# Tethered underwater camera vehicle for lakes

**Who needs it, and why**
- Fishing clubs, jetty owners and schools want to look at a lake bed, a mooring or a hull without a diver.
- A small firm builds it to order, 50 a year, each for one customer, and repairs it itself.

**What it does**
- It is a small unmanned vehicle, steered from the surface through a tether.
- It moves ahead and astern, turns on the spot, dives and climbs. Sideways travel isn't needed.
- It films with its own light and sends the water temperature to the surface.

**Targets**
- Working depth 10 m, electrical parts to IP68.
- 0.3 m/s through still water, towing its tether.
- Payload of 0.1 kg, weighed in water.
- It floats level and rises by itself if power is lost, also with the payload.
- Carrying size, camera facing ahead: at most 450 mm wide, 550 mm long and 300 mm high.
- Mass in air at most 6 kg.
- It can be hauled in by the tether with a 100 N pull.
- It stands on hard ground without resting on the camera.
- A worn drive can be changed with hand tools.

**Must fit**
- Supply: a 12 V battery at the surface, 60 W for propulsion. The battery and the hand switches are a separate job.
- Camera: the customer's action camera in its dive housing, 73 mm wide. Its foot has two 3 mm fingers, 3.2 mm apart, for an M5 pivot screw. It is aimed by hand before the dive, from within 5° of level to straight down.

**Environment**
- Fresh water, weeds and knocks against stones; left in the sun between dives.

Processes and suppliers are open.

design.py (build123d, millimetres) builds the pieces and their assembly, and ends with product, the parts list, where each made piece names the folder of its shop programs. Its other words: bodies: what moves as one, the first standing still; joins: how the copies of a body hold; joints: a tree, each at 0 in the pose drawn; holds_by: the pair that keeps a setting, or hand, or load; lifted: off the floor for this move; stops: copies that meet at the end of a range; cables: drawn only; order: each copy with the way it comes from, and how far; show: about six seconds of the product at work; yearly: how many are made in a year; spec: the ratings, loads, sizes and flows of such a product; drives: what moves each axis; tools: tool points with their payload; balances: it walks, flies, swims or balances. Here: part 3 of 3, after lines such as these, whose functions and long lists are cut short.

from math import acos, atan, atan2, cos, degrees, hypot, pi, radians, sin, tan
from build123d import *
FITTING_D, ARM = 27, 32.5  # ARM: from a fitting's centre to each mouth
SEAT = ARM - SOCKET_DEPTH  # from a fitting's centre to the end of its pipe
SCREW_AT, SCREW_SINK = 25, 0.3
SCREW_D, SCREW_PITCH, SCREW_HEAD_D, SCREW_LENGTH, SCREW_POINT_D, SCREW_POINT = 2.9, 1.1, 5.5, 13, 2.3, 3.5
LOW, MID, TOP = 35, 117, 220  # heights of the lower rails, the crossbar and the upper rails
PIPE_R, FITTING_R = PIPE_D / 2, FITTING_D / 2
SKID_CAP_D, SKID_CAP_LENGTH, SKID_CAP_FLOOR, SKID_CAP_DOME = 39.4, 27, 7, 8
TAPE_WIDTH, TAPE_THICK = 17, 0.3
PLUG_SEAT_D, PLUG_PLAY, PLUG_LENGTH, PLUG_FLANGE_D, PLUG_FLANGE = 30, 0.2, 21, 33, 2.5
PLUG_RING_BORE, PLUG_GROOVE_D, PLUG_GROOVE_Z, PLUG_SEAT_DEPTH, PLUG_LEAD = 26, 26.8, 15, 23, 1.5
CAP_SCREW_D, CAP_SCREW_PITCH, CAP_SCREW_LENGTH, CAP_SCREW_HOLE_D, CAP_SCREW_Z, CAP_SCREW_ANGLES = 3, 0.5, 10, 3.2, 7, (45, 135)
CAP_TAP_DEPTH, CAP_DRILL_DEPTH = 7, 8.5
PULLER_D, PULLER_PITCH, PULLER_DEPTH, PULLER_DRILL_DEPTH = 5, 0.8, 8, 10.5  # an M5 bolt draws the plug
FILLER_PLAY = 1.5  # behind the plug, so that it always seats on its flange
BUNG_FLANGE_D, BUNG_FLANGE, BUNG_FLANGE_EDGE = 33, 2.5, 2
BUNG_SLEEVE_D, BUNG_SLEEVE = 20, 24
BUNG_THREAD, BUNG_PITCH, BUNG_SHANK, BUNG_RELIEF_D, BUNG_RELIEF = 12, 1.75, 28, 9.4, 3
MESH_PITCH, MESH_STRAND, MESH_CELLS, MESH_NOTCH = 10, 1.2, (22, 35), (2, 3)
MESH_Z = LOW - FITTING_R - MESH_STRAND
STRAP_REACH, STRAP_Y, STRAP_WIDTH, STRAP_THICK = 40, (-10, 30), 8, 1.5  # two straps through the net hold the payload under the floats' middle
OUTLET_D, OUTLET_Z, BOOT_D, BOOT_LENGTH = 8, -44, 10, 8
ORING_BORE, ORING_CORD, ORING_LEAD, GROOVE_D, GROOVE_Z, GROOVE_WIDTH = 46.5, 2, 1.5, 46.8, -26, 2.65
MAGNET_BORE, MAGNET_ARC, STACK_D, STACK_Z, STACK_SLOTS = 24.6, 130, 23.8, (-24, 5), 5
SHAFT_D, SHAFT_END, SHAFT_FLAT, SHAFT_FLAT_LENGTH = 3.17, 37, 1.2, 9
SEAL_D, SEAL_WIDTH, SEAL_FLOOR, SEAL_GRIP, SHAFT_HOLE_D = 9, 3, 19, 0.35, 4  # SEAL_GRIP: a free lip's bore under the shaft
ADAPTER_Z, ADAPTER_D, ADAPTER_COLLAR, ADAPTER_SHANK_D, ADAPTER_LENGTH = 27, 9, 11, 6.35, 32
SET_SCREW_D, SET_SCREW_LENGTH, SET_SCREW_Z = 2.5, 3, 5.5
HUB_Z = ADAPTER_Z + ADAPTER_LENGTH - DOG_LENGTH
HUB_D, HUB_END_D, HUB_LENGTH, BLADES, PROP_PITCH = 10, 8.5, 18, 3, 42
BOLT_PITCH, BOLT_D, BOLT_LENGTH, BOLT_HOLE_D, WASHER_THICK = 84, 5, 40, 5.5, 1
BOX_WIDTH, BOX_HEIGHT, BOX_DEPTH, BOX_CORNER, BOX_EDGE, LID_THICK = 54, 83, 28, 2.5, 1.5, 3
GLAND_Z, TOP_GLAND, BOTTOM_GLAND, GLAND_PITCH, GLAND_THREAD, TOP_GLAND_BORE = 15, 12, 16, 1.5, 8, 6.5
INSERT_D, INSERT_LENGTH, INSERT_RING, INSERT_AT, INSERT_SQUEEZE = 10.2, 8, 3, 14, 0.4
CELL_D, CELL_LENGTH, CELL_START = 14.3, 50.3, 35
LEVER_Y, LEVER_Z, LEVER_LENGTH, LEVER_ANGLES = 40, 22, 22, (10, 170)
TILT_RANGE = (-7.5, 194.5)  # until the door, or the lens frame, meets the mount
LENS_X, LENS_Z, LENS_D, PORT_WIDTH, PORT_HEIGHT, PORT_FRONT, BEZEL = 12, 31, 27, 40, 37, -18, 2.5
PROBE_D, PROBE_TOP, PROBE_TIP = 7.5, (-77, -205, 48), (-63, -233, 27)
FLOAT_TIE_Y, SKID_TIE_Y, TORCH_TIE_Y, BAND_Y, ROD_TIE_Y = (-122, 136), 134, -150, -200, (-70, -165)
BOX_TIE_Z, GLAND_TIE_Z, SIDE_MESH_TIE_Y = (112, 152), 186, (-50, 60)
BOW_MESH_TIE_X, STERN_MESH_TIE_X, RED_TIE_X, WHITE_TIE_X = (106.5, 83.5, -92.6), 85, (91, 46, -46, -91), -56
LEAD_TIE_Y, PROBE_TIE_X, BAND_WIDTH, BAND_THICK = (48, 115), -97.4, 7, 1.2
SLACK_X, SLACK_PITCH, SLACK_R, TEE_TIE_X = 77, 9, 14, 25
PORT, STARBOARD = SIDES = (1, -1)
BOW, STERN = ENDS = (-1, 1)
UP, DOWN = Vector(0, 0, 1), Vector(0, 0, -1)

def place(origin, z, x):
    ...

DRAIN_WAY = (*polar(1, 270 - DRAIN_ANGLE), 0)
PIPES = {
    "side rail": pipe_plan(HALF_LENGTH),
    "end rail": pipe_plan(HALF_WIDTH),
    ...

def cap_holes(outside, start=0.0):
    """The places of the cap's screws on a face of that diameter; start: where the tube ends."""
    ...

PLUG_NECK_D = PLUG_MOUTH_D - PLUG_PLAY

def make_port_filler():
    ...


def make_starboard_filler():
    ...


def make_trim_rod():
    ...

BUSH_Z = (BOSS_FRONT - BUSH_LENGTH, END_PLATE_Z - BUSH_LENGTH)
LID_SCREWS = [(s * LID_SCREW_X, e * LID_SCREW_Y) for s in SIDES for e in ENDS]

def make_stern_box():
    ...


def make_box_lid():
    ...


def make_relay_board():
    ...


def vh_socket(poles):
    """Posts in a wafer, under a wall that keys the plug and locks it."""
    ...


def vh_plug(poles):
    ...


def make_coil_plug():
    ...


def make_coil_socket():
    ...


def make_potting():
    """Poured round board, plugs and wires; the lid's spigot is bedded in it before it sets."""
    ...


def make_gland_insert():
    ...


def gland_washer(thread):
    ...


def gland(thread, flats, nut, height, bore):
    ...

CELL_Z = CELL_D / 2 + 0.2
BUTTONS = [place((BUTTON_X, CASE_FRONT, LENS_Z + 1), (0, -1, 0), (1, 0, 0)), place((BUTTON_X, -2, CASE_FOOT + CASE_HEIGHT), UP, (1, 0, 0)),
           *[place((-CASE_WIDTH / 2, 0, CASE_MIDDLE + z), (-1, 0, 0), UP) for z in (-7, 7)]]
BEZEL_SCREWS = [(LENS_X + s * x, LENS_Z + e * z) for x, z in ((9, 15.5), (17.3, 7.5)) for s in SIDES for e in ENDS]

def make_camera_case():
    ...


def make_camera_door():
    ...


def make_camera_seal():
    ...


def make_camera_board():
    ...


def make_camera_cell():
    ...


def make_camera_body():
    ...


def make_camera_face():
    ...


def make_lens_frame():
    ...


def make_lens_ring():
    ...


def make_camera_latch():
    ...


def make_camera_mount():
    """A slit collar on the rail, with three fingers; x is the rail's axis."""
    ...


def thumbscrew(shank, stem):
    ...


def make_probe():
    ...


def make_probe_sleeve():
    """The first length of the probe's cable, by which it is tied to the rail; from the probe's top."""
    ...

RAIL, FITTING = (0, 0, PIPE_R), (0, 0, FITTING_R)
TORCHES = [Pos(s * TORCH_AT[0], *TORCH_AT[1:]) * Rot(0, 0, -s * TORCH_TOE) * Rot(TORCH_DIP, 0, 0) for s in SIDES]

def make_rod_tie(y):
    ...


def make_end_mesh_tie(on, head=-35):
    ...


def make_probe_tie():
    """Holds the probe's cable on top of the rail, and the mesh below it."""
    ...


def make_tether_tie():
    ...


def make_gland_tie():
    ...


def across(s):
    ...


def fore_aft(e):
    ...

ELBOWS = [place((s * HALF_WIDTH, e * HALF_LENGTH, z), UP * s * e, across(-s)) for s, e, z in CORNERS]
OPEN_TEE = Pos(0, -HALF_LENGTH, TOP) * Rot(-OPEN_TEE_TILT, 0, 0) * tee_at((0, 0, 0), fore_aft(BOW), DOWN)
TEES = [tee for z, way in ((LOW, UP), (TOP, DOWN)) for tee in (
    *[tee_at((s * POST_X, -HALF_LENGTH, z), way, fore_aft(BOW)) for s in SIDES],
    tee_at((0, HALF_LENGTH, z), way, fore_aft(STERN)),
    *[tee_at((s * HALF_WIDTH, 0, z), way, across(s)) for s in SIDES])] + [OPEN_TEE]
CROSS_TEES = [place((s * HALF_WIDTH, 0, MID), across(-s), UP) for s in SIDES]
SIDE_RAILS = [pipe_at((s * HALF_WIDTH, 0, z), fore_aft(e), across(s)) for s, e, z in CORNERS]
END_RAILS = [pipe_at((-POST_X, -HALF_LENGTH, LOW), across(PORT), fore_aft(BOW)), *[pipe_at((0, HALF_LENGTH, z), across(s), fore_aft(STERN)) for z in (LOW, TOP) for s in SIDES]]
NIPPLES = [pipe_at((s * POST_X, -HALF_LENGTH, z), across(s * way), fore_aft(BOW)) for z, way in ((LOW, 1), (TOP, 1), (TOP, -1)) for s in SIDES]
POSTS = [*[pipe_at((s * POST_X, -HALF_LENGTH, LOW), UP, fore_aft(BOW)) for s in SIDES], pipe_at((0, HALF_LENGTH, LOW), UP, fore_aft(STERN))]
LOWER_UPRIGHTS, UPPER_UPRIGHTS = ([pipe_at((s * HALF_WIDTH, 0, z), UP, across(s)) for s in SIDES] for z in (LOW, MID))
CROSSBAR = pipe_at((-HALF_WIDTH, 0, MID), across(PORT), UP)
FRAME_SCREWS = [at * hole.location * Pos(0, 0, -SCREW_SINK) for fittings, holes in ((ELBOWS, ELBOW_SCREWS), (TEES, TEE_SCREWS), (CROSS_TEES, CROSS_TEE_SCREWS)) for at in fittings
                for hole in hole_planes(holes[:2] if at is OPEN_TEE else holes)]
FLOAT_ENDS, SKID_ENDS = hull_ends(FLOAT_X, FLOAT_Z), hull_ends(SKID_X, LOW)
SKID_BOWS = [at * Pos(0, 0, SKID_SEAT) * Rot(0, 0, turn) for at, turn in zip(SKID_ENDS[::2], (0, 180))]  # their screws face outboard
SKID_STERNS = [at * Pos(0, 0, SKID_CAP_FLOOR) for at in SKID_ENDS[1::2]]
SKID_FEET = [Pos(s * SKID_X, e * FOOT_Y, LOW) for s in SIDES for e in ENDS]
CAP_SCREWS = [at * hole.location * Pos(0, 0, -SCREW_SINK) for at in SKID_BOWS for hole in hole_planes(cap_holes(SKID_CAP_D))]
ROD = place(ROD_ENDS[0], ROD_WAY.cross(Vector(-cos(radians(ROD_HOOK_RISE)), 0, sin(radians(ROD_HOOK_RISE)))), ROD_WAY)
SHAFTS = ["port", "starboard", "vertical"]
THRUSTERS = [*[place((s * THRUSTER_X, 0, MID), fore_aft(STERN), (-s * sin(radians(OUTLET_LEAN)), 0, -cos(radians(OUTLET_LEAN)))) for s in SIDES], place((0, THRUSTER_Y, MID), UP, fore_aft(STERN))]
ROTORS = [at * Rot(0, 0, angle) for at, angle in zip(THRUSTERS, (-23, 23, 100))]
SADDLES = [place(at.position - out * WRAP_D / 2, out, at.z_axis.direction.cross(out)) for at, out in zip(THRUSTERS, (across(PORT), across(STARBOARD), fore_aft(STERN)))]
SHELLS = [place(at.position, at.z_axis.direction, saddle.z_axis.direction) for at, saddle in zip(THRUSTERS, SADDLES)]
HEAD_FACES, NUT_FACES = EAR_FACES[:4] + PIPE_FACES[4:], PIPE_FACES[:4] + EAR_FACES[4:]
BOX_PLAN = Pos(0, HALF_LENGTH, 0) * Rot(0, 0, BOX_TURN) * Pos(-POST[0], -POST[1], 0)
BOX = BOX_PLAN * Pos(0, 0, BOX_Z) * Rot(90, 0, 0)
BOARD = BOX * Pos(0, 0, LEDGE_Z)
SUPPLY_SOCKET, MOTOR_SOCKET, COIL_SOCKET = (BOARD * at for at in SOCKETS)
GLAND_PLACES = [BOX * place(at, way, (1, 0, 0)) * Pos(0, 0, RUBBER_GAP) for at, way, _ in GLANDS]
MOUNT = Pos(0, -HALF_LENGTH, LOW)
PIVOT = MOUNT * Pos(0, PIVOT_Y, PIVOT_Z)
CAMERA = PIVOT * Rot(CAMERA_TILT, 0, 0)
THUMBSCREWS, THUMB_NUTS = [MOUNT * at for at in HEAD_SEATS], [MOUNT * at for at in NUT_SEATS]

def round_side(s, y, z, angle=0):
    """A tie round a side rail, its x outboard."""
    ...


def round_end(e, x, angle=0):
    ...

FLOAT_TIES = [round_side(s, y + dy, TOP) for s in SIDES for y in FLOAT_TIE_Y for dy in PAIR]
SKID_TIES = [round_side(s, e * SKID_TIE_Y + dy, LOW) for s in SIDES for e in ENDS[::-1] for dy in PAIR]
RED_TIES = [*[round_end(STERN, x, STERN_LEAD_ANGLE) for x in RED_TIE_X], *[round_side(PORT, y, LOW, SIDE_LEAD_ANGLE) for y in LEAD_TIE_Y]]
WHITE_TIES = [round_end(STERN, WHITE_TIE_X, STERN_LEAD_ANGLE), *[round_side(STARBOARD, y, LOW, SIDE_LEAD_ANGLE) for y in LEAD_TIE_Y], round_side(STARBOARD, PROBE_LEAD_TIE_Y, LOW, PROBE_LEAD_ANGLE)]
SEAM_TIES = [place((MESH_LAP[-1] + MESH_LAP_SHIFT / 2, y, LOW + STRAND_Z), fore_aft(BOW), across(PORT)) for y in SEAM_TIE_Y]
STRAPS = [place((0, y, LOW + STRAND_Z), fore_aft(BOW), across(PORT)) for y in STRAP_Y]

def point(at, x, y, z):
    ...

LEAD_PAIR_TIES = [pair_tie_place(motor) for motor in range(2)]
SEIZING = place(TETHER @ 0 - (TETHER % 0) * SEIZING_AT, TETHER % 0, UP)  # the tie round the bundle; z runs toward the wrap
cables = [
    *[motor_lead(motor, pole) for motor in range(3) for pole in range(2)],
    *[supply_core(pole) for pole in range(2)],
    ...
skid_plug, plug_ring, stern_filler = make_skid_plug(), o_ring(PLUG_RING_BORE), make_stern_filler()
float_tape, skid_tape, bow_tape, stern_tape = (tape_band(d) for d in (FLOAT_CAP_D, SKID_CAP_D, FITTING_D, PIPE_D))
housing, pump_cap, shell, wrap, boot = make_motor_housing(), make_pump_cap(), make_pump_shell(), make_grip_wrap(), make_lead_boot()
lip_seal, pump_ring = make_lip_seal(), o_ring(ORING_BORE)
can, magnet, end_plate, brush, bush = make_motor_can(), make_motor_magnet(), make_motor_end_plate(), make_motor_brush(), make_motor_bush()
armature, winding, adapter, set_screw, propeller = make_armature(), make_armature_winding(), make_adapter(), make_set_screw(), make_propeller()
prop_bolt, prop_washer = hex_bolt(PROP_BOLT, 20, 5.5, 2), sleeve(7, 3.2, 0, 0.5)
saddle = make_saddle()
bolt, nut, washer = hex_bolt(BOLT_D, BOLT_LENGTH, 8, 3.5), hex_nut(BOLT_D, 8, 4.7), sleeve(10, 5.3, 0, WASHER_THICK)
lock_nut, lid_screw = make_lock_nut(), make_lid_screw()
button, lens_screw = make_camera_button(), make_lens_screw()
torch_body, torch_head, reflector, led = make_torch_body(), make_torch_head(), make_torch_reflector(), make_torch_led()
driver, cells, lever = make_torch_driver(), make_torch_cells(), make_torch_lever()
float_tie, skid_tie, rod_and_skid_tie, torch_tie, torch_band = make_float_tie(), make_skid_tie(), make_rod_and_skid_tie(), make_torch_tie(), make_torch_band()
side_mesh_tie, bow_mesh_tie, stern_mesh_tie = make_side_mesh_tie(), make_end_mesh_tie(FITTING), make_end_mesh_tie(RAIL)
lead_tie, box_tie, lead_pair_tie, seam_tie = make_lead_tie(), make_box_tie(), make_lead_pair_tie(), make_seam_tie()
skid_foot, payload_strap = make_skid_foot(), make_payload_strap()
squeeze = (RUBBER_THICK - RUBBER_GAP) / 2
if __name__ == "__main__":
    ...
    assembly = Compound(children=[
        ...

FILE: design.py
        SKID_BOWS[0] * Pos(0, 0, PLUG_LENGTH + FILLER_PLAY) * make_port_filler(),  # Port filler-1
        SKID_BOWS[1] * Pos(0, 0, PLUG_LENGTH + FILLER_PLAY) * make_starboard_filler(),  # Starboard filler-1
        *[at * stern_filler for at in SKID_STERNS],  # Stern filler
        *[at * Pos(0, 0, SKID_CAP_LENGTH - TAPE_WIDTH) * skid_tape for at in SKID_ENDS],  # Skid tape
        ROD * make_trim_rod(),  # Trim rod-1
        *[at * housing for at in THRUSTERS],  # Motor housing
        *[at * pump_cap for at in THRUSTERS],  # Pump cap
        *[at * shell for at in SHELLS],  # Pump shell
        *[at * wrap for at in THRUSTERS],  # Grip wrap
        *[at * place((0, 0, OUTLET_Z), (1, 0, 0), DOWN) * boot for at in THRUSTERS],  # Lead boot
        *[at * Pos(0, 0, GROOVE_Z + GROOVE_WIDTH / 2) * pump_ring for at in THRUSTERS],  # O-ring
        *[at * Pos(0, 0, SEAL_FLOOR) * lip_seal for at in THRUSTERS],  # Lip seal
        *[at * can for at in THRUSTERS],  # Motor can
        *[at * Rot(0, 0, angle - MAGNET_ARC / 2) * magnet for at in THRUSTERS for angle in (0, 180)],  # Motor magnet
        *[at * end_plate for at in THRUSTERS],  # Motor end plate
        *[at * Rot(0, 0, angle) * brush for at in THRUSTERS for angle in (0, 180)],  # Motor brush
        *[at * Pos(0, 0, z) * bush for at in THRUSTERS for z in BUSH_Z],  # Motor bush
        *[at * armature for at in ROTORS],  # Armature
        *[at * winding for at in ROTORS],  # Armature winding
        *[at * Pos(0, 0, ADAPTER_Z) * adapter for at in ROTORS],  # Adapter
        *[at * Pos(SHAFT_FLAT + SET_SCREW_LENGTH, 0, ADAPTER_Z + SET_SCREW_Z) * Rot(0, 90, 0) * set_screw for at in ROTORS],  # Set screw
        *[at * Pos(0, 0, HUB_Z) * propeller for at in ROTORS],  # Propeller
        *[at * Pos(0, 0, HUB_Z + HUB_LENGTH) * prop_washer for at in ROTORS],  # Propeller washer
        *[at * Pos(0, 0, HUB_Z + HUB_LENGTH + 0.5) * prop_bolt for at in ROTORS],  # Propeller bolt
        *[at * saddle for at in SADDLES],  # Saddle
        *[at * washer for at in HEAD_FACES + NUT_FACES],  # Washer
        *[at * Pos(0, 0, WASHER_THICK) * bolt for at in HEAD_FACES],  # Saddle bolt
        *[at * Pos(0, 0, WASHER_THICK) * lock_nut for at in NUT_FACES],  # Saddle nut
        BOX * make_stern_box(),  # Stern box-1
        BOX * Pos(0, 0, BOX_DEPTH) * make_box_lid(),  # Box lid-1
        *[BOX * Pos(x, y, BOX_DEPTH + LID_THICK - SCREW_SINK) * lid_screw for x, y in LID_SCREWS],  # Lid screw
        BOARD * make_relay_board(),  # Relay board-1
        SUPPLY_SOCKET * vh_socket(2),  # Supply socket-1
        SUPPLY_SOCKET * vh_plug(2),  # Supply plug-1
        MOTOR_SOCKET * vh_socket(6),  # Motor socket-1
        MOTOR_SOCKET * vh_plug(6),  # Motor plug-1
        COIL_SOCKET * make_coil_socket(),  # Coil socket-1
        COIL_SOCKET * make_coil_plug(),  # Coil plug-1
        BOX * make_potting(),  # Potting-1
        GLAND_PLACES[0] * Pos(0, 0, squeeze) * gland_washer(TOP_GLAND),  # Top gland washer-1
        GLAND_PLACES[1] * Pos(0, 0, squeeze) * gland_washer(BOTTOM_GLAND),  # Bottom gland washer-1

        GLAND_PLACES[0] * gland(TOP_GLAND, 15, 16.8, 22, TOP_GLAND_BORE),  # Top gland-1
        GLAND_PLACES[1] * gland(BOTTOM_GLAND, 19, 21.3, 25, INSERT_D),  # Bottom gland-1
        GLAND_PLACES[1] * Pos(0, 0, INSERT_AT) * make_gland_insert(),  # Gland insert-1
        *[at * torch_body for at in TORCHES],  # Torch body
        *[at * torch_head for at in TORCHES],  # Torch head
        *[at * reflector for at in TORCHES],  # Torch reflector
        *[at * led for at in TORCHES],  # Torch LED
        *[at * driver for at in TORCHES],  # Torch driver
        *[at * Pos(0, CELL_START, e * CELL_Z) * cells for at in TORCHES for e in ENDS],  # Torch cells
        *[at * Pos(0, LEVER_Y, LEVER_Z) * Rot(0, 0, angle) * lever for at, angle in zip(TORCHES, LEVER_ANGLES)],  # Torch lever
        MOUNT * make_camera_mount(),  # Camera mount-1
        THUMBSCREWS[0] * thumbscrew(18, 25),  # Clamp thumbscrew-1
        THUMBSCREWS[1] * thumbscrew(21, 20),  # Tilt thumbscrew-1
        *[at * nut for at in THUMB_NUTS],  # Thumbscrew nut
        CAMERA * make_camera_case(),  # Camera case-1
        CAMERA * make_camera_door(),  # Camera door-1
        CAMERA * make_camera_seal(),  # Camera seal-1
        CAMERA * make_camera_latch(),  # Camera latch-1
        CAMERA * make_camera_body(),  # Camera body-1
        CAMERA * make_camera_board(),  # Camera board-1
        CAMERA * make_camera_cell(),  # Camera cell-1
        CAMERA * make_camera_face(),  # Camera face-1
        CAMERA * make_lens_frame(),  # Lens frame-1
        CAMERA * Pos(LENS_X, PORT_FRONT, LENS_Z) * Rot(90, 0, 0) * make_lens_ring(),  # Lens ring-1
        *[CAMERA * Pos(x, PORT_FRONT, z) * Rot(90, 0, 0) * lens_screw for x, z in BEZEL_SCREWS],  # Lens screw
        *[CAMERA * at * button for at in BUTTONS],  # Camera button
        Plane(PROBE_TOP, z_dir=Vector(PROBE_TIP) - Vector(PROBE_TOP)).location * make_probe(),  # Probe-1
        Pos(PROBE_TOP) * make_probe_sleeve(),  # Probe sleeve-1
        *[at * float_tie for at in FLOAT_TIES],  # Float tie
        *[at * skid_tie for at in SKID_TIES[:6]],  # Skid tie
        *[at * rod_and_skid_tie for at in SKID_TIES[6:]],  # Rod and skid tie
        round_side(STARBOARD, ROD_TIE_Y[0], LOW) * make_rod_tie(ROD_TIE_Y[0]),  # Aft rod tie-1
        round_side(STARBOARD, ROD_TIE_Y[1], LOW) * make_rod_tie(ROD_TIE_Y[1]),  # Fore rod tie-1
        *[round_side(s, TORCH_TIE_Y, TOP) * torch_tie for s in SIDES],  # Torch tie
        *[round_side(s, BAND_Y, TOP) * torch_band for s in SIDES],  # Torch band
        *[round_side(s, y, LOW) * side_mesh_tie for s in SIDES for y in SIDE_MESH_TIE_Y],  # Side mesh tie
        *[round_end(BOW, x) * bow_mesh_tie for x in BOW_MESH_TIE_X],  # Bow mesh tie
        round_end(STERN, TEE_TIE_X) * make_end_mesh_tie(FITTING, 100),  # Stern tee tie-1
        *[round_end(STERN, s * STERN_MESH_TIE_X) * stern_mesh_tie for s in SIDES],  # Stern mesh tie
        *[at * lead_tie for at in RED_TIES],  # Red lead tie
        *[at * lead_tie for at in WHITE_TIES],  # White lead tie
        round_end(BOW, PROBE_TIE_X) * make_probe_tie(),  # Probe tie-1
        *[BOX_PLAN * Pos(0, 0, z) * box_tie for z in BOX_TIE_Z],  # Box tie
        BOX_PLAN * Pos(0, 0, GLAND_TIE_Z) * make_gland_tie(),  # Gland tie-1
        SEIZING * make_tether_tie(),  # Tether tie-1
        *[at * lead_pair_tie for at in LEAD_PAIR_TIES],  # Lead pair tie
        *[at * seam_tie for at in SEAM_TIES],  # Seam tie
        *[at * payload_strap for at in STRAPS],  # Payload strap
    ])

# ---------------------------------------------------------------- product
YELLOW, BLACK = "#e6cf2b paint", "black plastic"
PUMP, TORCH, ACTION_CAMERA = "submersible bilge pump 12 V 20 W, sealed DC motor unit, shaft 3.17", "LED dive torch 3 W with four AA cells", "action camera 3.7 V in 30 m dive housing"
PROBE = "sheathed temperature probe NTC 10k"


def made(name, material, finish, **more):
    return {name: {"folder": name.lower().replace(" ", "_"), "material": material, "finish": finish, **more}}


def bought(name, what, finish, material=None, **more):
    return {name: {"bought": what, "finish": finish, **({"material": material} if material else {}), **more}}


def thread(male, d, pitch, start, end):
    return [{"male": male, "d": d, "pitch": pitch, "from": list(start), "to": list(end)}]


pieces = {}
for kind in (
    *[made(name, "PVC", YELLOW) for name in ("Side rail", "End rail", "Post", "Lower upright", "Upper upright", "Crossbar", "Float tube", "Skid tube")],
    made("Nipple", "PVC", "white plastic"),
    # stock plumbing fittings; each is drilled and painted by a program of its own before it is fitted
    *[bought(name, f"PVC {what}", YELLOW, "PVC") for name, what in (
        ("Elbow", "pressure elbow 90 deg DN15, AS/NZS 1477"), ("Tee", "pressure tee DN15, AS/NZS 1477"), ("Cross tee", "pressure tee DN15, AS/NZS 1477, at the crossbar"),
        ("Skid cap", "pressure end cap DN25, AS/NZS 1477"), ("Skid bow cap", "pressure end cap DN25, AS/NZS 1477, at the bow"),
        ("Float cap", "drain end cap DN50, AS/NZS 1260"), ("Bung cap", "drain end cap DN50, AS/NZS 1260, at the bung"))],
    made("Bung socket", "PVC", BLACK, threads=thread(False, BUNG_THREAD, BUNG_PITCH, (0, 0, -BUNG_FLANGE), (0, 0, BUNG_SLEEVE))),
    made("Bung", "acetal (POM)", BLACK, threads=thread(True, BUNG_THREAD, BUNG_PITCH, (0, 0, BUNG_RELIEF), (0, 0, BUNG_SHANK))),
    made("Bung washer", "rubber EPDM", "black rubber"),
    *[made(name, "mild steel S235", "zinc steel") for name in ("Port ballast", "Starboard ballast")],
    *[made(name, "PVC", "white plastic") for name in ("Port filler", "Starboard filler", "Stern filler")],
    made("Skid foot", "PVC", BLACK),
    made("Skid plug", "acetal (POM)", BLACK, threads=thread(False, PULLER_D, PULLER_PITCH, (0, 0, -PLUG_FLANGE), (0, 0, PULLER_DEPTH - PLUG_FLANGE))
         + [hole for (at, _), (end, _) in zip(cap_holes(PLUG_NECK_D), cap_holes(PLUG_NECK_D - 2 * CAP_TAP_DEPTH)) for hole in thread(False, CAP_SCREW_D, CAP_SCREW_PITCH, at, end)]),
    made("Trim rod", "stainless steel 304", "black paint"),
    *[made(name, "ABS", BLACK) for name in ("Stern box", "Box lid")],
    made("Adapter", "aluminium 6061-T6", "aluminium"),
    *[made(name, "PA12", BLACK) for name in ("Propeller", "Camera mount")],
    made("Saddle", "galvanised steel DX51D", "zinc steel"),
    made("Relay board", "FR4", "green plastic"),
    *[bought(name, what, "stainless steel", "stainless steel 316") for name, what in (
        ("Lid screw", "WOOD 2.5x12"), ("Set screw", "ISO4026 M2.5x3"),
        ("Propeller bolt", "ISO4017 M3x20"), ("Propeller washer", "ISO7089 M3"), ("Saddle bolt", "ISO4017 M5x40"), ("Washer", "ISO7089 M5"), ("Saddle nut", "ISO7040 M5"), ("Thumbscrew nut", "ISO4032 M5"))],
    bought("Frame screw", "self-drilling countersunk screw ISO 15482 ST2.9x13", "stainless steel", "stainless steel 316",
           threads=thread(True, SCREW_D, -SCREW_PITCH, (0, 0, (SCREW_D - SCREW_HEAD_D) / 2), (0, 0, -SCREW_LENGTH))),
    bought("Cap screw", "countersunk screw ISO 7046 M3x10", "stainless steel", "stainless steel 316",
           threads=thread(True, CAP_SCREW_D, CAP_SCREW_PITCH, (0, 0, (CAP_SCREW_D - SCREW_HEAD_D) / 2), (0, 0, -CAP_SCREW_LENGTH))),
    # the thumbscrews are nylon knobs on stainless shanks
    bought("Clamp thumbscrew", "thumbscrew M5x18", BLACK, "PA6", grams=7, threads=thread(True, BOLT_D, 0.8, (0, 0, 0), (0, 0, -18))),
    bought("Tilt thumbscrew", "thumbscrew M5x21", BLACK, "PA6", grams=7, threads=thread(True, BOLT_D, 0.8, (0, 0, 0), (0, 0, -21))),
    bought("Top gland", "GLAND M12", BLACK, "PA6"),
    bought("Bottom gland", "GLAND M16", BLACK, "PA6"),
    bought("Top gland washer", "sealing washer 12 x 16 x 1.5", "black rubber", "rubber NBR"),
    bought("Bottom gland washer", "sealing washer 16 x 20 x 1.5", "black rubber", "rubber NBR"),
    bought("Gland insert", "six-hole sealing insert for an M16 gland", "black rubber", "rubber NBR"),
    *[bought(name, what, "white plastic", "PA6") for name, what in (
        ("Supply socket", "socket JST B2PS-VH, 10 A"), ("Supply plug", "plug JST VHR-2N, 10 A"), ("Motor socket", "socket JST B6PS-VH, 10 A"), ("Motor plug", "plug JST VHR-6N, 10 A"),
        ("Coil socket", "socket JST B7B-PH-K, 2 A"), ("Coil plug", "plug JST PHR-7, 2 A"))],
    bought("Potting", "two-part polyurethane potting resin, Shore A 60, silicone-free, for immersion", "black rubber", "TPU"),  # a cast polyurethane
    bought("Plug O-ring", f"ORING {PLUG_RING_BORE}x{ORING_CORD}", "black rubber", "rubber NBR"),
    bought("Grip wrap", "self-amalgamating rubber tape", "black rubber", "rubber EPDM"),
    bought("Floor mesh", "extruded net, 10 mm square", BLACK, "HDPE", flexible=True),
    *[bought(name, PUMP, BLACK, "ABS") for name in ("Motor housing", "Pump cap")],
    bought("Pump shell", PUMP, "white plastic", "ABS"),
    *[bought(name, PUMP, "black rubber", "rubber NBR") for name in ("O-ring", "Lip seal", "Lead boot")],
    bought("Motor can", PUMP, "zinc steel", "steel DC01"),
    bought("Motor magnet", PUMP, "dark grey paint", "ferrite", grams=23),
    bought("Motor end plate", PUMP, "white plastic", "PA6"),
    bought("Motor brush", PUMP, "brass", "phosphor bronze"),  # the spring's material: the brush is carbon
    bought("Motor bush", PUMP, "bronze", "sintered bronze"),
    bought("Armature", PUMP, "steel", "stainless steel 420"),  # the shaft's material: the laminations are electrical steel
    bought("Armature winding", PUMP, "copper", "copper", grams=32),
    bought("Torch body", TORCH, "#c4de16 plastic", "ABS"),
    bought("Torch head", TORCH, "clear", "PC"),
    bought("Torch reflector", TORCH, "chrome", "ABS"),
    bought("Torch LED", TORCH, "white plastic", "aluminium 6061-T6"),
    bought("Torch driver", TORCH, BLACK, "ABS", grams=8),
    bought("Torch cells", TORCH, "steel", "steel DC01", grams=46),
    bought("Torch lever", TORCH, BLACK, "ABS"),
    bought("Camera case", ACTION_CAMERA, "clear", "PC"),
    bought("Camera door", ACTION_CAMERA, "clear", "PC"),
    bought("Camera seal", ACTION_CAMERA, "white rubber", "silicone"),
    bought("Camera latch", ACTION_CAMERA, BLACK, "PC"),
    bought("Camera body", ACTION_CAMERA, BLACK, "ABS", grams=30),
    bought("Camera board", ACTION_CAMERA, "green plastic", "FR4", grams=8),
    bought("Camera cell", ACTION_CAMERA, "aluminium", "aluminium 3003-H14", grams=18),
    bought("Camera face", ACTION_CAMERA, "#cdb48c plastic", "ABS"),
    bought("Lens frame", ACTION_CAMERA, "#2b2b30 plastic", "PC"),
    bought("Lens ring", ACTION_CAMERA, "white rubber", "silicone"),
    bought("Lens screw", ACTION_CAMERA, "stainless steel", "stainless steel 316"),
    bought("Camera button", ACTION_CAMERA, "chrome", "stainless steel 316"),
    bought("Probe", PROBE, "black paint", "stainless steel 304", grams=6),
    bought("Probe sleeve", PROBE, "#e6d21e plastic", "PVC"),
    *[bought(name, f"PVC tape, {name.lower()}", BLACK, "PVC", flexible=True) for name in ("Bow tape", "Stern tape", "Float tape", "Skid tape")],
    *[bought(name, f"cable tie {size}, {name.lower()}", BLACK, "PA6", flexible=True) for size, names in (
        ("3.6 x 200, two in a row", ("Float tie", "Torch tie")), ("3.6 x 250", ("Box tie",)), ("3.6 x 200", ("Skid tie", "Rod and skid tie", "Aft rod tie", "Fore rod tie")),
        ("3.6 x 140", ("Side mesh tie", "Bow mesh tie", "Stern mesh tie", "Stern tee tie")), ("3.6 x 100", ("Tether tie",)), ("2.5 x 200", ("Gland tie",)), ("2.5 x 100", ("Seam tie",))) for name in names],
    bought("Red lead tie", "cable tie 3.6 x 140, red", "#c8241c plastic", "PA6", flexible=True),
    bought("Lead pair tie", "cable tie 2.5 x 100, red", "#c8241c plastic", "PA6", flexible=True),
    bought("White lead tie", "cable tie 3.6 x 140, natural", "white plastic", "PA6", flexible=True),
    bought("Probe tie", "cable tie 3.6 x 160, natural", "white plastic", "PA6", flexible=True),
    bought("Torch band", "rubber band 7 mm wide", "black rubber", "rubber EPDM"),
    bought("Payload strap", "hook-and-loop strap 8 x 300", BLACK, "PA6", flexible=True),
):
    pieces.update(kind)


def copies(name, *numbers):
    return [f"{name}-{n}" for n in numbers]


def several(name, each, of):
    """The copies of a piece that belong to unit number of, which has each of them."""
    return copies(name, *range((of - 1) * each + 1, of * each + 1))


def put(names, way=None, travel=30):
    return {"put": [names] if isinstance(names, str) else names, **({"from": [round(v, 4) for v in way], "travel": travel} if way is not None else {})}


def in_place(how, names):
    return [{"put": [name], "in_place": how} for name in names]


def axis(at):
    return at.z_axis.direction


def pump(n):
    return [*[f"{name}-{n}" for name in ("Motor housing", "Pump cap", "Pump shell", "O-ring", "Lip seal", "Lead boot", "Motor can", "Motor end plate", "Armature", "Armature winding")],
            *[c for name in ("Motor magnet", "Motor brush", "Motor bush") for c in several(name, 2, n)]]


def torch(n):
    return [*[f"Torch {part}-{n}" for part in ("body", "head", "reflector", "LED", "driver", "lever")], *several("Torch cells", 2, n)]


CAMERA_PARTS = [*[f"Camera {part}-1" for part in ("case", "door", "seal", "latch", "body", "board", "cell", "face")], "Lens frame-1", "Lens ring-1", *several("Lens screw", 8, 1), *several("Camera button", 4, 1)]
FLOAT_CAPS = ["Float cap-1", "Float cap-2", "Bung cap-1", "Float cap-3"]
SKID_CAPS = ["Skid bow cap-1", "Skid cap-1", "Skid bow cap-2", "Skid cap-2"]
X, Y = across(PORT), fore_aft(STERN)

# what each tie goes round
TIED = {
    **{f"Side mesh tie-{k + 1}": ["Floor mesh-1", f"Side rail-{n}"] for k, n in enumerate((1, 3, 2, 4))},
    **{f"Bow mesh tie-{k + 1}": ["Floor mesh-1", name] for k, name in enumerate(("Elbow-1", "Tee-1", "Tee-2"))},
    **{f"Stern mesh tie-{k}": ["Floor mesh-1", f"End rail-{k + 1}"] for k in (1, 2)},
    **{f"Red lead tie-{k + 1}": [name] for k, name in enumerate(copies("End rail", 2, 2, 3, 3) + copies("Side rail", 3, 3))},
    **{f"White lead tie-{k + 1}": [name] for k, name in enumerate(("End rail-3", "Side rail-4", "Side rail-4", "Side rail-2"))},
    "Stern tee tie-1": ["Floor mesh-1", "Tee-3"],
    "Probe tie-1": ["Tee-2", "Probe sleeve-1", "Floor mesh-1"],
    **{name: ["Stern box-1", "Post-3"] for name in copies("Box tie", 1, 2)},
    "Gland tie-1": ["Top gland-1", "Post-3"],
    **{name: [] for name in ("Tether tie-1", *copies("Lead pair tie", 1, 2))},  # round cables alone
    **{f"Seam tie-{k + 1}": ["Floor mesh-1"] for k in range(len(SEAM_TIES))},
    **{f"Payload strap-{k + 1}": ["Floor mesh-1"] for k in range(len(STRAPS))},
    **{f"Float tie-{k + 1}": [f"Float tube-{k // 4 + 1}", f"Side rail-{n}"] for k, n in enumerate((5, 5, 7, 7, 6, 6, 8, 8))},
    **{f"Skid tie-{k + 1}": [f"Skid tube-{k // 4 + 1}", f"Side rail-{n}"] for k, n in enumerate((3, 3, 1, 1, 4, 4))},
    **{name: ["Skid tube-2", "Side rail-2"] for name in copies("Rod and skid tie", 1, 2)},
    **{name: ["Skid tube-2", "Trim rod-1"] for name in ("Aft rod tie-1", "Fore rod tie-1")},
    **{f"Torch tie-{n}": [f"Torch body-{n}", f"Float tube-{n}", f"Elbow-{n + 4}"] for n in (1, 2)},
    **{f"Torch band-{n}": [f"Torch head-{n}", f"Float tube-{n}"] for n in (1, 2)},
}
TAPED = {**{f"Bow tape-{n}": "Tee-11" for n in (1, 2)}, **{f"Stern tape-{n}": f"End rail-{n + 3}" for n in (1, 2)},
         **{f"Float tape-{k + 1}": cap for k, cap in enumerate(FLOAT_CAPS)}, **{f"Skid tape-{k + 1}": cap for k, cap in enumerate(SKID_CAPS)}}


def tied(*kinds):
    return in_place("tied", [name for name in TIED if name.startswith(kinds)])


def named(*kinds):
    return {f"{name}-{k + 1}": at for name, places in kinds for k, at in enumerate(places)}


def nearest(spots, to):
    return min(spots, key=lambda spot: (spot[1] - to).length)[0]


FITTINGS = [(name, at.position) for name, at in named(("Elbow", ELBOWS), ("Tee", TEES), ("Cross tee", CROSS_TEES)).items()]
PIPE_ENDS = [(name, point(at, 0, 0, z)) for name, at in named(
    ("Side rail", SIDE_RAILS), ("End rail", END_RAILS), ("Post", POSTS), ("Nipple", NIPPLES), ("Lower upright", LOWER_UPRIGHTS), ("Upper upright", UPPER_UPRIGHTS), ("Crossbar", [CROSSBAR])).items()
    for z in (SCREW_AT - SEAT, PIPES[name.split("-")[0].lower()][0] - SCREW_AT + SEAT)]
# each screw, with the pipe and the fitting that it pins
FRAME_JOINTS = [(name, at, nearest(PIPE_ENDS, at.position), nearest(FITTINGS, at.position)) for name, at in named(("Frame screw", FRAME_SCREWS)).items()]

joins = [
    *[[tube, fitting, "press"] for _, _, tube, fitting in FRAME_JOINTS],
    *[[name, other, "tie"] for name, others in TIED.items() for other in others],
    *[[name, other, "glue"] for name, other in TAPED.items()],
    *[[cap, f"Float tube-{k // 2 + 1}", "glue"] for k, cap in enumerate(FLOAT_CAPS)],
    *[[cap, f"Skid tube-{k // 2 + 1}", ("press", "glue")[k % 2]] for k, cap in enumerate(SKID_CAPS)],
    *[[f"Skid foot-{k + 1}", f"Skid tube-{k // 2 + 1}", "glue"] for k in range(len(SKID_FEET))],
    ["Bung socket-1", "Bung cap-1", "glue"],
    ["Camera mount-1", "End rail-1", "clamp"],
    *[[name, "Camera mount-1", "snap"] for name in copies("Thumbscrew nut", 1, 2)],
    *[[f"{name} socket-1", other, how] for name, hold in (("Supply", "snap"), ("Motor", "snap"), ("Coil", "press")) for other, how in (("Relay board-1", "solder"), (f"{name} plug-1", hold))],
    *[["Potting-1", name, "glue"] for name in ("Stern box-1", "Box lid-1", "Relay board-1")],
    ["Gland insert-1", "Bottom gland-1", "clamp"],  # squeezed by the gland's cap nut
    *[[f"{a}-{n}", f"{b}-{n}", how] for n in (1, 2, 3) for a, b, how in (
        ("Saddle", "Grip wrap", "clamp"),
        ("Grip wrap", "Pump shell", "glue"),  # the tape has no adhesive: it is wound on stretched and fuses to itself
        ("Set screw", "Adapter", "glue"), ("Propeller bolt", "Adapter", "glue"))],  # the last two with medium thread locker
]


def stern_rail(tee, pipes, elbows):
    return [put(f"Tee-{tee}"), *[put(name, across(s)) for names in (copies("End rail", *pipes), copies("Elbow", *elbows)) for name, s in zip(names, SIDES)]]


def outward(*rows):
    return [put(name, across(s)) for row in rows for name, s in zip(row, SIDES)]


def thruster_steps(n):
    shaft = axis(THRUSTERS[n - 1])
    return [put(pump(n)), *in_place("wound", [f"Grip wrap-{n}"]), put(f"Adapter-{n}", shaft, 15), put(f"Set screw-{n}", ROTORS[n - 1].x_axis.direction, 8),
            put(f"Propeller-{n}", shaft, 10), put(f"Propeller washer-{n}", shaft, 5), put(f"Propeller bolt-{n}", shaft, 25)]


def mounting_steps(n):
    out, heads, pair = axis(SADDLES[n - 1]), axis(HEAD_FACES[2 * n - 1]), (2 * n - 1, 2 * n)
    return [{"group": f"thruster {n}", "steps": thruster_steps(n)}, put(f"@thruster {n}", out, 40), put(f"Saddle-{n}", out, 55),
            put(copies("Washer", *pair), heads, 10), put(copies("Saddle bolt", *pair), heads, BOLT_LENGTH + 5), put(copies("Washer", *[k + 6 for k in pair]), -heads, 15), put(copies("Saddle nut", *pair), -heads, 15)]


def screwed(steps):
    """The frame's steps, each followed by the screws of the joints that it closes; and all that they put."""
    done, groups, result = set(), {}, []
    for step in steps:
        if "group" in step:
            inner, groups["@" + step["group"]] = screwed(step["steps"])
            result.append({**step, "steps": inner})
            continue
        done.update(*[groups.get(name, [name]) for name in step["put"]])
        ways = {}
        for name, at, tube, fitting in FRAME_JOINTS:
            if name not in done and {tube, fitting} <= done:
                ways.setdefault(tuple(round(v, 4) + 0 for v in axis(at)), []).append(name)
                done.add(name)
        result += [step, *[put(names, way, SCREW_LENGTH + 4) for way, names in ways.items()]]
    return result, done


def hull_steps(n):
    bow, stern = 2 * n - 1, 2 * n
    bung = [put("Bung socket-1", -Y, 35), {"group": "bung", "steps": [put("Bung-1"), put("Bung washer-1", Y, 35)]}, put("@bung", -Y, 35)] if n == 2 else []
    rod = [put("Trim rod-1", UP, 20), *tied("Aft rod", "Fore rod")] if n == 2 else []
    return [{"group": f"float {n}", "steps": [put(f"Float tube-{n}"), put(FLOAT_CAPS[bow - 1], -Y), put(FLOAT_CAPS[stern - 1], Y), *bung, *in_place("wound", copies("Float tape", bow, stern))]},
            put(f"@float {n}", across(SIDES[n - 1]), 40),
            {"group": f"skid {n}", "steps": [put(f"Skid tube-{n}"), put(f"Skid cap-{n}", Y), put(copies("Skid foot", bow, stern), DOWN), *in_place("wound", copies("Skid tape", stern)), *rod]},
            put(f"@skid {n}", across(SIDES[n - 1]), 40)]


def ballast_steps(n):
    """The plug is turned by its puller bolt until its threads show in the tube's holes, and the cap goes on with its holes over them."""
    side, bow = SHAFTS[n - 1].capitalize(), 2 * n - 1
    return [*[put(name, -Y, 470) for name in (f"Stern filler-{n}", f"{side} ballast-1", f"{side} filler-1")],
            {"group": f"plug {n}", "steps": [put(f"Skid plug-{n}"), put(f"Plug O-ring-{n}", Y, 10)]}, put(f"@plug {n}", -Y), put(f"Skid bow cap-{n}", -Y),
            *[put(f"Cap screw-{k}", axis(CAP_SCREWS[k - 1]), CAP_SCREW_LENGTH + 4) for k in (bow, bow + 1)], *in_place("wound", copies("Skid tape", bow))]


# Every pipe is wetted with soapy water and drawn home by a sash cramp of its own on the seating board, 510 N at most, before its screw goes in.
frame_steps, _ = screwed([
    put("End rail-1"), put("Camera mount-1", X, 65), *outward(copies("Tee", 1, 2), copies("Nipple", 1, 2), copies("Elbow", 1, 2)),
    put(copies("Side rail", 1, 2), Y), put(copies("Tee", 4, 5), Y), put(copies("Side rail", 3, 4), Y),
    {"group": "lower stern rail", "steps": stern_rail(3, (2, 3), (3, 4))}, put("@lower stern rail", Y),
    put(copies("Post", 1, 2, 3), UP),
    {"group": "uprights", "steps": [put("Crossbar-1"), *outward(copies("Cross tee", 1, 2)), put(copies("Lower upright", 1, 2), DOWN), put(copies("Upper upright", 1, 2), UP)]}, put("@uprights", UP),
    {"group": "upper rectangle", "steps": [
        put("Tee-11"), *outward(copies("Nipple", 5, 6), copies("Tee", 6, 7), copies("Nipple", 3, 4), copies("Elbow", 5, 6)),
        put(copies("Side rail", 5, 6), Y), put(copies("Tee", 9, 10), Y), put(copies("Side rail", 7, 8), Y),
        {"group": "upper stern rail", "steps": stern_rail(8, (4, 5), (7, 8))}, put("@upper stern rail", Y)]}, put("@upper rectangle", UP)])

order = [
    *frame_steps, *in_place("wound", copies("Bow tape", 1, 2) + copies("Stern tape", 1, 2)),
    put("Thumbscrew nut-1", axis(THUMB_NUTS[0]), 12), put("Clamp thumbscrew-1", axis(THUMBSCREWS[0]), 20),
    put("Floor mesh-1", DOWN, 10), *tied("Seam", "Side mesh", "Bow mesh", "Stern", "Payload"),
    *[step for n in (1, 2, 3) for step in mounting_steps(n)],
    # The box lies beside the frame. Leads and tether are pushed far through its loose glands, crimped and plugged into the board
    # above it, and drawn back as the board goes down; the glands are tightened and the motors tried before the resin is poured.
    {"group": "stern box", "steps": [
        put("Stern box-1"), *[put(f"{end} gland{part}-1", way, 15) for end, way in (("Top", UP), ("Bottom", DOWN)) for part in (" washer", "")], put("Gland insert-1", DOWN, 15),
        {"group": "board", "steps": [put("Relay board-1"), put([f"{name} socket-1" for name in ("Supply", "Motor", "Coil")], axis(BOX), 10),
                                     put("Supply plug-1", UP, 10), put("Motor plug-1", DOWN, 10), put("Coil plug-1", axis(BOX), 10)]}, put("@board", axis(BOX)),
        *in_place("poured", ["Potting-1"]), put("Box lid-1", axis(BOX), 10), put(copies("Lid screw", 1, 2, 3, 4), axis(BOX), 20)]}, put("@stern box", -axis(BOX)),
    *tied("Box", "Gland", "Lead pair", "Red", "White"),
    *hull_steps(1), *hull_steps(2), *tied("Float", "Skid", "Rod"),
    put(torch(1), UP, 40), put(torch(2), UP, 40), *tied("Torch"),
    put(CAMERA_PARTS, -Y, 30), put("Thumbscrew nut-2", -X, 10), put("Tilt thumbscrew-1", X, 25), put(["Probe-1", "Probe sleeve-1"], UP, 20), *tied("Probe", "Tether"),
    *ballast_steps(1), *ballast_steps(2),  # last, when the whole vehicle can be trimmed in the tank
]

product = {
    "name": "Lake Ranger ROV-01",
    "yearly": 50,
    "pieces": pieces,
    "bodies": {
        "frame": [],
        **{f"{shaft} rotor": [f"{name}-{k + 1}" for name in ("Armature", "Armature winding", "Adapter", "Set screw", "Propeller", "Propeller washer", "Propeller bolt")] for k, shaft in enumerate(SHAFTS)},
        "camera": CAMERA_PARTS,
    },
    "joins": joins,  # the torches' switch levers and the camera's door and buttons move inside their bought units
    "joints": [
        *[{"name": f"{shaft} shaft", "type": "hinge", "on": "frame", "moves": f"{shaft} rotor", "at": list(at.position), "axis": list(axis(at))} for shaft, at in zip(SHAFTS, THRUSTERS)],
        {"name": "camera tilt", "type": "hinge", "on": "frame", "moves": "camera", "at": list(PIVOT.position), "axis": [1, 0, 0], "range": list(TILT_RANGE), "lifted": True, "holds_by": ["Camera mount-1", "Camera case-1"]},
    ],
    "stops": [{"joint": "camera tilt", "at": at, "between": [name, "Camera mount-1"]} for at, name in zip(TILT_RANGE, ("Camera door-1", "Lens frame-1"))],
    "drives": [{"joint": f"{shaft} shaft", "by": [f"Motor can-{k + 1}", f"Armature-{k + 1}"], "rated": 0.04, "peak": 0.07, "speed": 18000} for k, shaft in enumerate(SHAFTS)],
    "tools": [{"on": "Floor mesh-1", "at": [0, sum(STRAP_Y) / 2, MESH_Z + MESH_STRAND], "payload_kg": 0.1}],
    "balances": True,  # it swims
    "cables": cables,
    "order": order,
    "show": [
        {"move": {"camera tilt": 15}, "seconds": 0.6},  # aimed at the bottom by hand, before the dive
        {"light": True, "seconds": 0.4},
        {"move": {"vertical shaft": 1080}, "seconds": 1.3, "steady": True},  # dive
        {"move": {"port shaft": 1440, "starboard shaft": 1440, "vertical shaft": 1440}, "seconds": 1.6, "steady": True},  # ahead
        {"move": {"port shaft": 2520, "starboard shaft": 360}, "seconds": 1.3, "steady": True},  # turn on the spot
        {"move": {"vertical shaft": 360}, "seconds": 1.3, "steady": True},  # surface
    ],
    "spec": {
        "size": [399, 494, 279], "volts": 12, "watts": 60, "ip": 68,
        # the frame floods through the elbows' holes, and its air leaves by the open tee
        "flows": [{"of": "water", "bar": 0, "in": list(point(ELBOWS[0], *Vector(DRAIN_WAY) * (FITTING_R - 2))), "out": list(point(OPEN_TEE, 0, 0, ARM - 2)), "bore": 5}],
        "grams": 4600,
        "loads": [{"in": name, "bar": 1} for name in ("Float tube-1", "Skid tube-1", "Motor housing-1", "Stern box-1")],  # at 10 m depth the water presses from outside
    },
}
